We supply tooling for pick-and-place robots. Our customers lift small, smooth parts such as housings, lids and moulded caps. They need a small vacuum suction cup with a threaded fitting and a built-in filter, which screws into the vacuum port on the robot's hand. Some parts are flat and some are convex; on convex parts a lighter load is acceptable.

The sealing lip wears. An operator must be able to renew it by hand, without disturbing the threaded connection. Dust must not reach the vacuum generator, and the filter must be cleanable. The cups work in factory air with light oil mist and some ozone.

| Need | Target or limit |
|---|---|
| Volume | 50,000 a year |
| Pull on a dry, smooth, flat part | 5.9, 12 and 16 N at 20, 60 and 90 kPa of vacuum |
| Sideways hold, same conditions | 5.9, 8.8 and 9.8 N |
| Hanging payload at 60 kPa, safety factor 2 | 0.6 kg |
| Pull that the replaceable part must survive without leaving the fitting | 32 N |
| Convex parts | radius 13 mm and up, domes and bars |
| Height error taken up at landing | 1.5 mm |
| Clear patch on the part | 25 mm across; the robot places within 1 mm |
| Port face to relaxed lip | 15 mm at most |
| Mass | 6 g at most |
| Port | G1/8, ISO 228-1; 7.5 mm of full thread; 16 mm spot face; entry chamfer up to 11.5 mm; tightened to 3 N m |
| Filter | stops grains over 0.3 mm |
| Air way | at least equal to a 2.5 mm bore |
| Temperature | 0 to 80 °C |
| Cost to make | €3 complete; €0.60 for the replacement part |

**Design reasoning**

**How much lip the patch allows**

The payload sets the pull: 0.6 kg weighs 5.9 N, and a factor of 2 makes 11.8 N, which matches the 12 N asked at 60 kPa. A perfect seal would need 12 / 0.06 = 200 mm², a 16 mm circle. A real lip peels inward before it lets go, so I want much more area than that.

The patch is 25 mm and the robot may be 1 mm off, so the lip may cover 23 mm when flattened. I choose a 22 mm rim with the sealing edge at 20.8 mm. Swung flat about the inner end of its underside, 6.1 mm from the axis and 2.5 mm up, the skirt spreads to about 22.6 mm at the rim. The edge encloses 340 mm², or 20.4 N at 60 kPa, so 12 N uses 59% of it. At 20 kPa the ideal is only 6.8 N and 5.9 N is asked. That will be tight, and the patch leaves almost no room for a bigger lip.

**One skirt or a bellows**

A bellows would take up more height error and tilt. But a fold reaching 3.8 mm at 30 degrees rises 2.2 mm, and out and back costs 4.4 mm. On top of the 13.9 mm I arrive at below, that breaks the 15 mm limit, and a bellows also sways under side load. One skirt at 30 degrees lies flat only after about 2 mm, enough for the 1.5 mm error on a flat part.

Both skirt faces are straight cones, 0.82 mm apart. A thinner skirt would follow curves better, but the moulding shop I plan with wants 0.8 mm to fill reliably. A 45 degree bevel runs from the rim in to the sealing edge, so the mould can part at the rim and leave no flash on the seal.

A dome of 13 mm radius touches a 30 degree cone at 13 mm diameter, on its straight part. That circle is 133 mm², so it holds 8 N at 60 kPa. The crown then rises to 4.0 mm above the lip plane. If the fitting's spigot ended level with it, a flat end with only its bore open would clear the dome by 0.3 mm, and one dished to 9.5 mm diameter by 0.9 mm. The landing needs 1.5 mm. So I dish the end and also make the cup's neck 0.8 mm longer below it, which puts the end 4.8 mm up and leaves 0.9 + 0.8 = 1.7 mm.

For the rubber I take chloroprene at 50 Shore A. Nitrile resists oil better but cracks in ozone, and a thermoplastic elastomer would take a set at 80 °C.

**Rubber that comes off by hand but not under load**

Bonding the rubber to a metal insert would hold well, but every replacement would then carry a machined part, and the €0.60 rules that out. So the cup buttons over a spigot on the fitting. The spigot is 10 mm in diameter and 4.1 mm long, and ends in an 11 mm button 0.7 mm thick. A catch in the cup's neck springs in behind the button.

Rubber alone would spread and let go. A stiff ring therefore lies in a groove round the neck: 14 mm outside, 12.6 mm bore, 2 mm high. The button sits low in the ring, so the whole catch above it is also inside the ring and the collar cannot roll off. The rubber between button and ring is moulded 1.05 mm thick and has 0.8 mm of room. That 24% squeeze is the air seal.

To go on, the button must pass the 9.6 mm throat, where 1.55 mm of rubber is squeezed into the same 0.8 mm, or 48%. So the throat is a cone that starts at 11.2 mm, the button has a 0.45 mm nose radius, and the cup is wetted first. The socket below the catch is open, which gives the button room to run past and settle back.

The ring is moulded PA6. A turned metal ring would do the same work at more cost, and it goes with each replacement cup.

**Thread and port**

The fitting has about 1.05 cm³ of material. In brass that is 8.9 g, over the limit by itself; in aluminium 6061-T6 it is 2.8 g. A moulded plastic stud fails on strength. Tightening to 3 N m gives roughly 3,000 / (0.2 × 9.7) = 1,550 N. Over the filter's seat the thread root leaves a section 8.5 mm outside and 7 mm inside, or 18 mm². That is 85 MPa even if it carried the whole load: about a third of the 240 MPa yield of 6061-T6, before the sleeve's press fit is counted, and too much for common plastics.

A parallel thread does not seal on its flanks. A face seal would have to lie outside the port's 11.5 mm chamfer, and at the spanner flats only 0.65 mm of face remains there. So the thread takes sealant, and an open recess 0.8 mm deep catches the surplus. The metal rim outside the recess seats on the port's face and stops the tightening.

The body is 15 mm in diameter, inside the spot face, and 5 mm high, with two flats 12.8 mm apart for a 13 mm spanner. The stud is 6.8 mm long and stays within the port's 7.5 mm of thread.

The fitting is turned from bar in two chuckings, its flats are milled, and it is anodised. The recess runs in under the thread, so it needs a hooked face-grooving tool ground for this piece. I accept that, but it needs a trial cut.

**Filter in the stud**

A filter in the rubber would be thrown away with each cup, so it goes in the stud. A bought disc of stainless cloth, 6.5 mm across with 0.25 mm openings between 0.16 mm wires, is 37% open. A turned brass sleeve presses in above it and clamps its rim. The sleeve's foot is open to 4.5 mm, which leaves 15.9 × 0.37 = 5.9 mm² of openings, equal to a 2.7 mm bore.

The sleeve is 0.015 mm over the H7 seat's nominal 7 mm before plating and anodising, which tighten it further. At 90 kPa a blocked filter pushes on it with at most 38.5 × 0.09 = 3.5 N. I estimate that the loosest fit holds 55 N.

**Assembly and service**

The mesh drops into the stud and the sleeve is pressed in until its flange is flush. The ring goes on by folding the cup's empty neck through it. The cup is then wetted and pushed straight on with a flat pad, with about 50 N, until its collar meets the body.

In service the operator peels off the old cup and pushes on a new one, and the fitting stays in the port. Air blown back from the port clears the mesh. If that fails, the fitting is unscrewed and a 5.4 mm drift through the 5.5 mm bore drives out mesh and sleeve together. There are no cables or hoses; vacuum arrives through the port.

**Check against the brief**

- Volume, 50,000 a year: moulded cup and ring and turned fitting and sleeve suit it; to be tested, since the recess tool still needs its trial cut.
- Pull: at 20 kPa missed, an estimated 5.3 N against 5.9 N. At 60 and 90 kPa I estimate 14 and 20 N against 12 and 16 N, to be tested. A question for the buyer: is 5.3 N enough at 20 kPa, or can the patch grow to 27 mm? Pull goes with area, so 5.9 N needs a sealing edge of at least 20.8 × √(5.9 / 5.3) = 22 mm, 1.2 mm wider than now. That lip flattens to about 22.6 + 1.2 / cos 30° = 24 mm and fills 26 mm with the robot's error; the last millimetre allows for the guess in the pull, which is to be tested. The model that follows doesn't have the wider lip, and its release waits for the buyer's answer.
- Sideways hold: to be tested. Over the free sealing circle it needs friction of 0.43 at 60 kPa and 0.32 at 90 kPa, but 0.87 at 20 kPa, which is doubtful. Even the 22 mm edge would need 0.78, so if the test falls short, the underside needs gripping ribs, which aren't in the model yet, or the buyer must be asked for a lower figure.
- Payload, 0.6 kg: follows the 60 kPa pull, to be tested.
- Rubber stays on at 32 N: estimated at about 40 N, to be tested.
- Convex parts: a dome of 13 mm radius seals by geometry, with 8 N at 60 kPa. A bar bends the skirt unevenly, and 0.82 mm is thick for that. Both are to be tested; if the bar leaks, the skirt must be thinner, with a moulder who can fill it, or the rubber softer.
- Height error: met on flat parts, about 2 mm before the skirt lies flat, against 1.5 mm. On a dome of 13 mm radius the spigot leaves 1.7 mm of room; a test must show that the rubber yields 1.5 mm on such a dome.
- Patch: about 22.6 mm flattened plus 1 mm each way is 24.6 mm against 25 mm. The margin is thin and depends on where the rubber bends, so it is to be tested.
- Port face to lip: met, 8.9 mm of cup and 5 mm of body make 13.9 mm against 15 mm.
- Mass: met, 4.1 g estimated against 6 g.
- Port: met in size. The 9.6 mm crest lies within G1/8 A's 9.514 to 9.728 mm, the 6.8 mm stud stays within the port's 7.5 mm of thread, and the 15 mm body fits the 16 mm spot face. Strength at 3 N m is open, as the last paragraph says.
- Filter and air way: met, 0.25 mm openings against 0.3 mm grains, and 5.9 mm² against the 4.9 mm² of a 2.5 mm bore.
- Temperature: chloroprene's usual range covers it; the snap's hold at 80 °C is to be tested.
- Oil mist and ozone: chloroprene stands ozone well and oil moderately; its swelling in the factory's oil is to be tested.
- Hand replacement: to be tested. A cup pushed on dry will be much stiffer to fit.
- Cost: not costed. The bare rubber cup, moulded ring and absence of a port seal serve it, but both prices must be worked out before release, the replacement's with its ring.

One more weak spot is the 0.75 mm stud wall round the sleeve. At the tightest fit I estimate 218 MPa there, close to yield, so both parts are gauged before they are coated: the seat at 7.000 to 7.015 mm, the sleeve at 7.008 to 7.022 mm. That only holds the stress at this figure. Tightening pulls and twists the same wall, so the combined stress must be worked out before release; if it comes too near yield, the sleeve's 0.015 mm must shrink.

design.py (build123d, millimetres) builds the pieces and their assembly, and ends with product, the parts list, where each made piece names the folder of its shop programs. Its other words: bodies: what moves as one, the first standing still; joins: how the copies of a body hold; joints: a tree, each at 0 in the pose drawn; order: each copy with the way it comes from, and how far; show: about six seconds of the product at work; stands: false if it is held, hung or bolted down; mounted: what a wall, door or bench holds; part_of: the larger machine; limbs: a latch, tab or flap that bends as part of its piece; carries: the load of its use; yearly: how many are made in a year; spec: the ratings, loads, sizes and flows of such a product; tools: tool points with their payload.

FILE: design.py
"""Vacuum suction cup, size 20, on a G1/8 male fitting with mesh filter."""

import math

from build123d import *


# Cup, drawn as moulded, so that it overlaps what stretches it; heights count from the lip plane
LIP_D = 22
LIP_BEVEL = 0.6  # 45 degrees, from the rim in to the sealing edge; it gives the 0.8 wall that rubber needs to fill
SKIRT_ANGLE = 30  # of both faces; the underside is one smooth cone from the sealing edge to the socket
SKIRT_BLEND = 0.5
NECK_D = 14.4
CUP_H = 8.9  # holds the spigot's end 0.8 above the crown of a dome of radius 13, which then has 1.7 to rise
CONE_BLEND = 1.5
STRETCH = 0.4  # socket and throat are moulded this much under the spigot's diameters
MOUTH_D = 11.2  # takes the button, and narrows from here all the way to the catch
CATCH_LAND = 0.4
CATCH_RISE = 0.1  # its tip stands clear of the button's back, so that it can spring in
CATCH_R = 0.25

# Ring
RING_D = 14
RING_H = 2
RING_Z = 4.9
RING_BORE = 12.6
RING_GRIP = 0.1  # the groove is moulded this much over the ring's bore
RING_EDGE_R = 0.2

# Fitting; heights count from the face that the cup butts against
BODY_D = 15
BODY_H = 5
BODY_CHAMFER = 1
ACROSS_FLATS = 12.8  # for a 13 mm spanner
FLATS_TURN = -2
STUD_H = 6.8
FITTING_H = BODY_H + STUD_H
RELIEF_D = 8.3
RELIEF_H = 1.7
RECESS_D = 11.5
RECESS_DEPTH = 0.8
RECESS_R = 0.15
SPIGOT_D = 10
SPIGOT_H = 4.1  # sets the button low in the ring, so that the collar cannot roll off it
BUTTON_D = 11  # squeezes the neck by 24% against the ring, which is the seal
BUTTON_H = 0.7
NOSE_R = 0.45  # lead-in that lets the rubber slide instead of rolling ahead
BARB_R = 0.2
DISH_D = 9.5  # keeps the inlet clear of a domed part's crown
DISH_ANGLE = 120
BORE_D = 5.5

# Stud: G1/8 A to ISO 228-1, whose major diameter lies between 9.514 and 9.728; crests and roots are flat
THREAD_D = 9.728
PITCH = 25.4 / 28
FLANK_ANGLE = 55
CREST_D = 9.6
ROOT_D = 8.5
ROOT_FLAT = 0.15
TIP_CHAMFER = 0.6
THREAD_START = 0.2  # the groove crosses +X this far beyond the stud's end

# Filter
SLEEVE_FLANGE_D = 7.5
SLEEVE_BORE = 6
SLEEVE_FLANGE_T = 0.25
SLEEVE_H = 3.7
SLEEVE_FOOT_T = 0.5
SLEEVE_FOOT_BORE = 4.5  # leaves a ledge of 0.5 inside the bore, which backs the mesh's rim against a drift
SLEEVE_LEAD = 1
SLEEVE_LEAD_ANGLE = 15
SLEEVE_PRESS = 0.015  # +-0.007; with the H7 seat and 0.016 of coats it is 0.009 to 0.038 tight, and stays elastic
SEAT_D = 7  # reamed H7
COUNTERBORE_D = 7.6
COUNTERBORE_DEPTH = 0.4  # the flange stays clear of the lead-in below, so that the foot bears on the mesh
NEST_D = 6.8  # the drilled end of the seat, which centres the mesh
NEST_H = 0.5
MESH_D = 6.5
MESH_WIRE = 0.16
MESH_OPENING = 0.25  # 37% open
MESH_T = 0.3
SEAT_DEPTH = SLEEVE_H + MESH_T

# The gripper has no drives. Its one unbroken skirt bends about its root: up, until its underside lies flat and the neck
# bears, LIP_TRAVEL at most, or down, round a curved part; here it goes in eight sectors
LIP_TRAVEL = 2.5
SECTORS = ["right", "back right", "back", "back left", "left", "front left", "front", "front right"]
SECTOR_HALF_WIDTH = 4
SKIRT_SLOPE = math.tan(math.radians(SKIRT_ANGLE))
SEALING_R = LIP_D / 2 - LIP_BEVEL
BEND_Z = LIP_TRAVEL
BEND_R = round(SEALING_R - BEND_Z / SKIRT_SLOPE, 1)
BEND_UP = SKIRT_ANGLE
BEND_DOWN = 22  # round a bar of radius 13, the tightest curve that the cup is rated for
WAYS = {f"lip {name}": Vector(1, 0).rotate(Axis.Z, 360 * k / len(SECTORS)) for k, name in enumerate(SECTORS)}

# Places in the gripper
BARB_Z = CUP_H - SPIGOT_H + BUTTON_H
CATCH_Z = BARB_Z + CATCH_RISE
TOP_Z = CUP_H + FITTING_H


def corners(sketch, *points):
    """The corners of a half section that lie at these (radius, height)."""
    return [sketch.vertices().sort_by_distance((r, h, 0))[0] for r, h in points]


def make_cup():
    """Rubber cup as moulded: skirt, neck with the ring's groove, and inside it the coned throat, catch and open socket."""
    lip, neck, groove = LIP_D / 2, NECK_D / 2, (RING_BORE + RING_GRIP) / 2
    throat, socket = (SPIGOT_D - STRETCH) / 2, (BUTTON_D - STRETCH) / 2
    root = (neck, LIP_BEVEL + (lip - neck) * SKIRT_SLOPE)
    cone_top = (socket, (SEALING_R - socket) * SKIRT_SLOPE)
    groove_corners = (groove, RING_Z), (groove, RING_Z + RING_H)
    catch_corners = (throat, CATCH_Z), (socket, BARB_Z)
    with BuildPart() as cup:
        with BuildSketch(Plane.XZ) as half:
            Polygon((SEALING_R, 0), (lip, LIP_BEVEL), root,
                    (neck, RING_Z), *groove_corners, (neck, RING_Z + RING_H), (neck, CUP_H),
                    (MOUTH_D / 2, CUP_H), (throat, CATCH_Z + CATCH_LAND), *catch_corners, cone_top, align=None)
            fillet(corners(half, root), SKIRT_BLEND)
            fillet(corners(half, cone_top), CONE_BLEND)
            fillet(corners(half, *groove_corners), RING_EDGE_R)
            fillet(corners(half, *catch_corners), CATCH_R)
        revolve(axis=Axis.Z)
    return cup.part


def make_ring():
    """Stiff hoop round the spigot's button and the catch above it: it keeps the neck from spreading."""
    with BuildPart() as ring:
        with BuildSketch():
            Circle(RING_D / 2)
            Circle(RING_BORE / 2, mode=Mode.SUBTRACT)
        extrude(amount=RING_H)
        fillet(ring.edges().filter_by(GeomType.CIRCLE).group_by(SortBy.RADIUS)[0], RING_EDGE_R)
    return ring.part


def thread_groove():
    """One turn of the thread's groove, rising from +X at z = 0."""
    root, major = ROOT_D / 2, THREAD_D / 2
    spread = ROOT_FLAT / 2 + (major - root) * math.tan(math.radians(FLANK_ANGLE / 2))
    with BuildPart() as groove:
        with BuildLine():
            Helix(PITCH, PITCH, root)
        with BuildSketch(Plane.XZ):
            Polygon((root, -ROOT_FLAT / 2), (major, -spread), (major, spread), (root, ROOT_FLAT / 2), align=None)
        sweep(is_frenet=True)
    return groove.part


def make_fitting():
    """Body with spanner flats; threaded stud with the filter's seat above, buttoned spigot below."""
    body, crest, relief, bore = BODY_D / 2, CREST_D / 2, RELIEF_D / 2, BORE_D / 2
    button, spigot, dish = BUTTON_D / 2, SPIGOT_D / 2, DISH_D / 2
    seat, nest, counterbore = SEAT_D / 2, NEST_D / 2, COUNTERBORE_D / 2
    thread_z, flange_z, seat_z = BODY_H + RELIEF_H, FITTING_H - COUNTERBORE_DEPTH, FITTING_H - SEAT_DEPTH
    inlet_z = (dish - bore) / math.tan(math.radians(DISH_ANGLE / 2)) - SPIGOT_H
    nose, barb = (button, -SPIGOT_H), (button, BUTTON_H - SPIGOT_H)
    shoulder, tip = (body, BODY_H), (crest, FITTING_H)
    groove = thread_groove()
    turns = math.ceil((FITTING_H + THREAD_START - thread_z) / PITCH) + 1
    with BuildPart() as fitting:
        with BuildSketch(Plane.XZ) as half:
            Polygon((bore, inlet_z), (dish, -SPIGOT_H), nose, barb, (spigot, BUTTON_H - SPIGOT_H), (spigot, 0), (body, 0), shoulder,
                    (relief, BODY_H), (relief, thread_z), (crest, thread_z + crest - relief), tip,
                    (counterbore, FITTING_H), (counterbore, flange_z), (seat, flange_z - counterbore + seat),
                    (seat, seat_z + NEST_H), (nest, seat_z + NEST_H), (nest, seat_z), (bore, seat_z), align=None)
            chamfer(corners(half, shoulder), BODY_CHAMFER)
            chamfer(corners(half, tip), TIP_CHAMFER)
            fillet(corners(half, nose), NOSE_R)
            fillet(corners(half, barb), BARB_R)
        revolve(axis=Axis.Z)
        # Open recess in the shoulder: the relief runs straight down to its floor, and the rim outside it seats on the port's face
        with BuildSketch(Plane.XY.offset(BODY_H)):
            Circle(RECESS_D / 2)
            Circle(relief, mode=Mode.SUBTRACT)
        extrude(amount=-RECESS_DEPTH, mode=Mode.SUBTRACT)
        fillet(fitting.edges(Select.LAST).group_by(Axis.Z)[0], RECESS_R)
        # Spanner flats
        with BuildSketch():
            Rectangle(BODY_D, 2 * BODY_D)
            Rectangle(BODY_D, ACROSS_FLATS, mode=Mode.SUBTRACT)
        extrude(amount=BODY_H, mode=Mode.SUBTRACT)
        # G1/8 thread, right-handed
        with Locations(*[(0, 0, FITTING_H + THREAD_START - turn * PITCH) for turn in range(turns)]):
            add(groove, mode=Mode.SUBTRACT)
    return fitting.part


def make_filter_sleeve():
    """Turned bush: its flange lies flush in the stud's end, its foot clamps the rim of the mesh."""
    outer, flange, under_flange = (SEAT_D + SLEEVE_PRESS) / 2, SLEEVE_FLANGE_D / 2, SLEEVE_H - SLEEVE_FLANGE_T
    nose = outer - SLEEVE_LEAD * math.tan(math.radians(SLEEVE_LEAD_ANGLE))
    with BuildPart() as sleeve:
        with BuildSketch(Plane.XZ):
            Polygon((SLEEVE_FOOT_BORE / 2, 0), (nose, 0), (outer, SLEEVE_LEAD), (outer, under_flange),
                    (flange, under_flange), (flange, SLEEVE_H), (SLEEVE_FOOT_BORE / 2, SLEEVE_H), align=None)
        revolve(axis=Axis.Z)
        with Locations((0, 0, SLEEVE_H)):
            Hole(SLEEVE_BORE / 2, SLEEVE_H - SLEEVE_FOOT_T)
    return sleeve.part


def make_filter_mesh():
    """Disc of wire cloth across the whole air way."""
    pitch = MESH_WIRE + MESH_OPENING
    with BuildPart() as mesh:
        # Warp and weft lie straight, in two layers
        for plane, height in ((Plane.XZ, MESH_WIRE / 2), (Plane.YZ, MESH_T - MESH_WIRE / 2)):
            with BuildSketch(plane):
                with Locations((0, height)), GridLocations(pitch, 0, math.ceil(MESH_D / pitch), 1):
                    Circle(MESH_WIRE / 2)
            extrude(amount=MESH_D, both=True)
        Cylinder(MESH_D / 2, MESH_D, mode=Mode.INTERSECT)
    return mesh.part


def lip_sector(name, way):
    """The part of the skirt that lies toward way, and the line of its root."""
    spans = {-1: (-LIP_D, -SECTOR_HALF_WIDTH), 0: (-SECTOR_HALF_WIDTH, SECTOR_HALF_WIDTH), 1: (SECTOR_HALF_WIDTH, LIP_D)}
    (x0, x1), (y0, y1) = spans[round(way.X)], spans[round(way.Y)]
    x, y = round(way.X, 4), round(way.Y, 4)
    return {"name": name, "of": "Cup-1", "box": [[x0, y0, -1], [x1, y1, BEND_Z]],
            "at": [BEND_R * x, BEND_R * y, BEND_Z], "axis": [y, -x, 0], "range": [-BEND_DOWN, BEND_UP]}


def lip_move(travel, seconds, slant=0):
    return {"move": {name: round(BEND_UP * (travel + slant * way.X) / LIP_TRAVEL, 1) for name, way in WAYS.items()}, "seconds": seconds}


if __name__ == "__main__":
    assembly = Compound(children=[
        Location((0, 0, CUP_H), (0, 0, FLATS_TURN)) * make_fitting(),  # Fitting-1
        Location((0, 0, TOP_Z - SEAT_DEPTH)) * make_filter_mesh(),  # Filter mesh-1
        Location((0, 0, TOP_Z - SLEEVE_H)) * make_filter_sleeve(),  # Filter sleeve-1
        Location((0, 0, 0)) * make_cup(),  # Cup-1
        Location((0, 0, RING_Z)) * make_ring(),  # Ring-1
    ])

UP, DOWN = [0, 0, 1], [0, 0, -1]

# Ratings on a dry, smooth part: 5.9, 12 and 16 N at 20, 60 and 90 kPa of vacuum, and 5.9, 8.8 and 9.8 N in shear.
# This skirt comes to about 5.3, 14 and 20 N. It lies flat after 2 mm, gives 2.3 at 90 kPa and 2.5 when pushed home
# with 27 N, and its sealing edge stays on the part all the way. With a safety factor of 2 at 60 kPa the payload
# is 0.6 kg. A dome of radius 13 seals on the top of the cone, clear of the spigot, and is held with 8 N.
# Air way: skirt, socket, dish, bore, mesh (5.9 mm2 open), sleeve, holder; 1.2 cm3 in all.
# Pump, valve and vacuum switch belong to the machine.
# The stud goes into the machine's port with thread sealant, which closes the parallel thread; the open recess takes
# the excess. It is tightened to 3 N m, which seats the rim on the port's face with 56 MPa and puts 53 MPa in the relief.
product = {
    "name": "Vacuum suction cup 20 with G1/8 male fitting and mesh filter",
    "yearly": 50000,
    "part_of": "robot's vacuum gripper",
    "pieces": {
        "Fitting": {"folder": "fitting", "material": "aluminium 6061-T6", "finish": "#1c1c1c anodised",
                    # the helix that the lathe cuts, by its nominal sizes
                    "threads": [{"male": True, "d": THREAD_D, "pitch": PITCH, "from": [0, 0, FITTING_H], "to": [0, 0, BODY_H + RELIEF_H]}]},
        "Cup": {"folder": "cup", "material": "rubber CR", "finish": "#303030 rubber"},  # 50 Shore A
        "Ring": {"folder": "ring", "material": "PA6", "finish": "#d4dc20 plastic"},
        "Filter sleeve": {"folder": "filter_sleeve", "material": "brass C360", "finish": "nickel"},
        "Filter mesh": {"bought": f"woven wire filter disc {MESH_D}, openings {MESH_OPENING}, wire {MESH_WIRE}",
                        "material": "stainless steel 304", "finish": "stainless steel", "grams": 0.03},
    },
    "bodies": {"gripper": ["Fitting-1", "Filter mesh-1", "Filter sleeve-1", "Cup-1", "Ring-1"]},
    "joins": [
        ["Filter sleeve-1", "Fitting-1", "press"],  # holds 55 to 250 N; the mesh is blown clean from above, or driven out with it by a 5.4 drift
        ["Cup-1", "Fitting-1", "snap"],  # goes on wet with about 30 N, holds about 40 N, and peels off by hand
        ["Ring-1", "Cup-1", "snap"],  # the neck is folded through the ring and springs out round it
    ],
    "joints": [],
    "limbs": [lip_sector(name, way) for name, way in WAYS.items()],
    "order": [
        {"put": ["Fitting-1"]},
        {"put": ["Filter mesh-1"], "from": UP, "travel": 8},
        {"put": ["Filter sleeve-1"], "from": UP, "travel": 8},
        {"group": "cup with ring", "steps": [{"put": ["Cup-1"]}, {"put": ["Ring-1"], "from": UP, "travel": 6}]},
        {"put": ["@cup with ring"], "from": DOWN, "travel": 6},  # wetted, and pushed straight on by a flat pad, with 50 N
    ],
    "show": [
        lip_move(0.4, 0.6),  # the lip lands on a flat part and seals
        lip_move(LIP_TRAVEL, 0.8),  # vacuum draws the skirt flat
        lip_move(LIP_TRAVEL, 1),  # it is carried
        lip_move(0, 0.6),  # venting lets it go, and the skirt springs back
        lip_move(0.4, 0.7, slant=0.4),  # the lip follows a part that lies aslant
        lip_move(LIP_TRAVEL, 0.8),  # vacuum draws it level
        lip_move(LIP_TRAVEL, 0.9),  # it is carried
        lip_move(0, 0.6),  # and let go
    ],
    "tools": [{"on": "Cup-1", "at": [0, 0, 0], "payload_kg": 0.6}],
    "carries": [{"on": ["Cup-1"], "newtons": 16}],
    "stands": False,
    "mounted": ["Fitting-1"],
    "spec": {
        "size": [LIP_D, LIP_D, TOP_Z],
        "grams": 4.1,
        "mates": [["Fitting-1", "G1/8"]],
        "loads": [{"on": "Cup-1", "newtons": 32, "way": DOWN}, {"on": "Cup-1", "newtons": 9.8, "way": [1, 0, 0]}],
        "flows": [{"of": "air", "bar": -0.9, "in": [0, 0, 1], "out": [0, 0, TOP_Z - 0.5], "bore": 2.5}],  # the mesh's openings together equal a bore of 2.7
    },
}
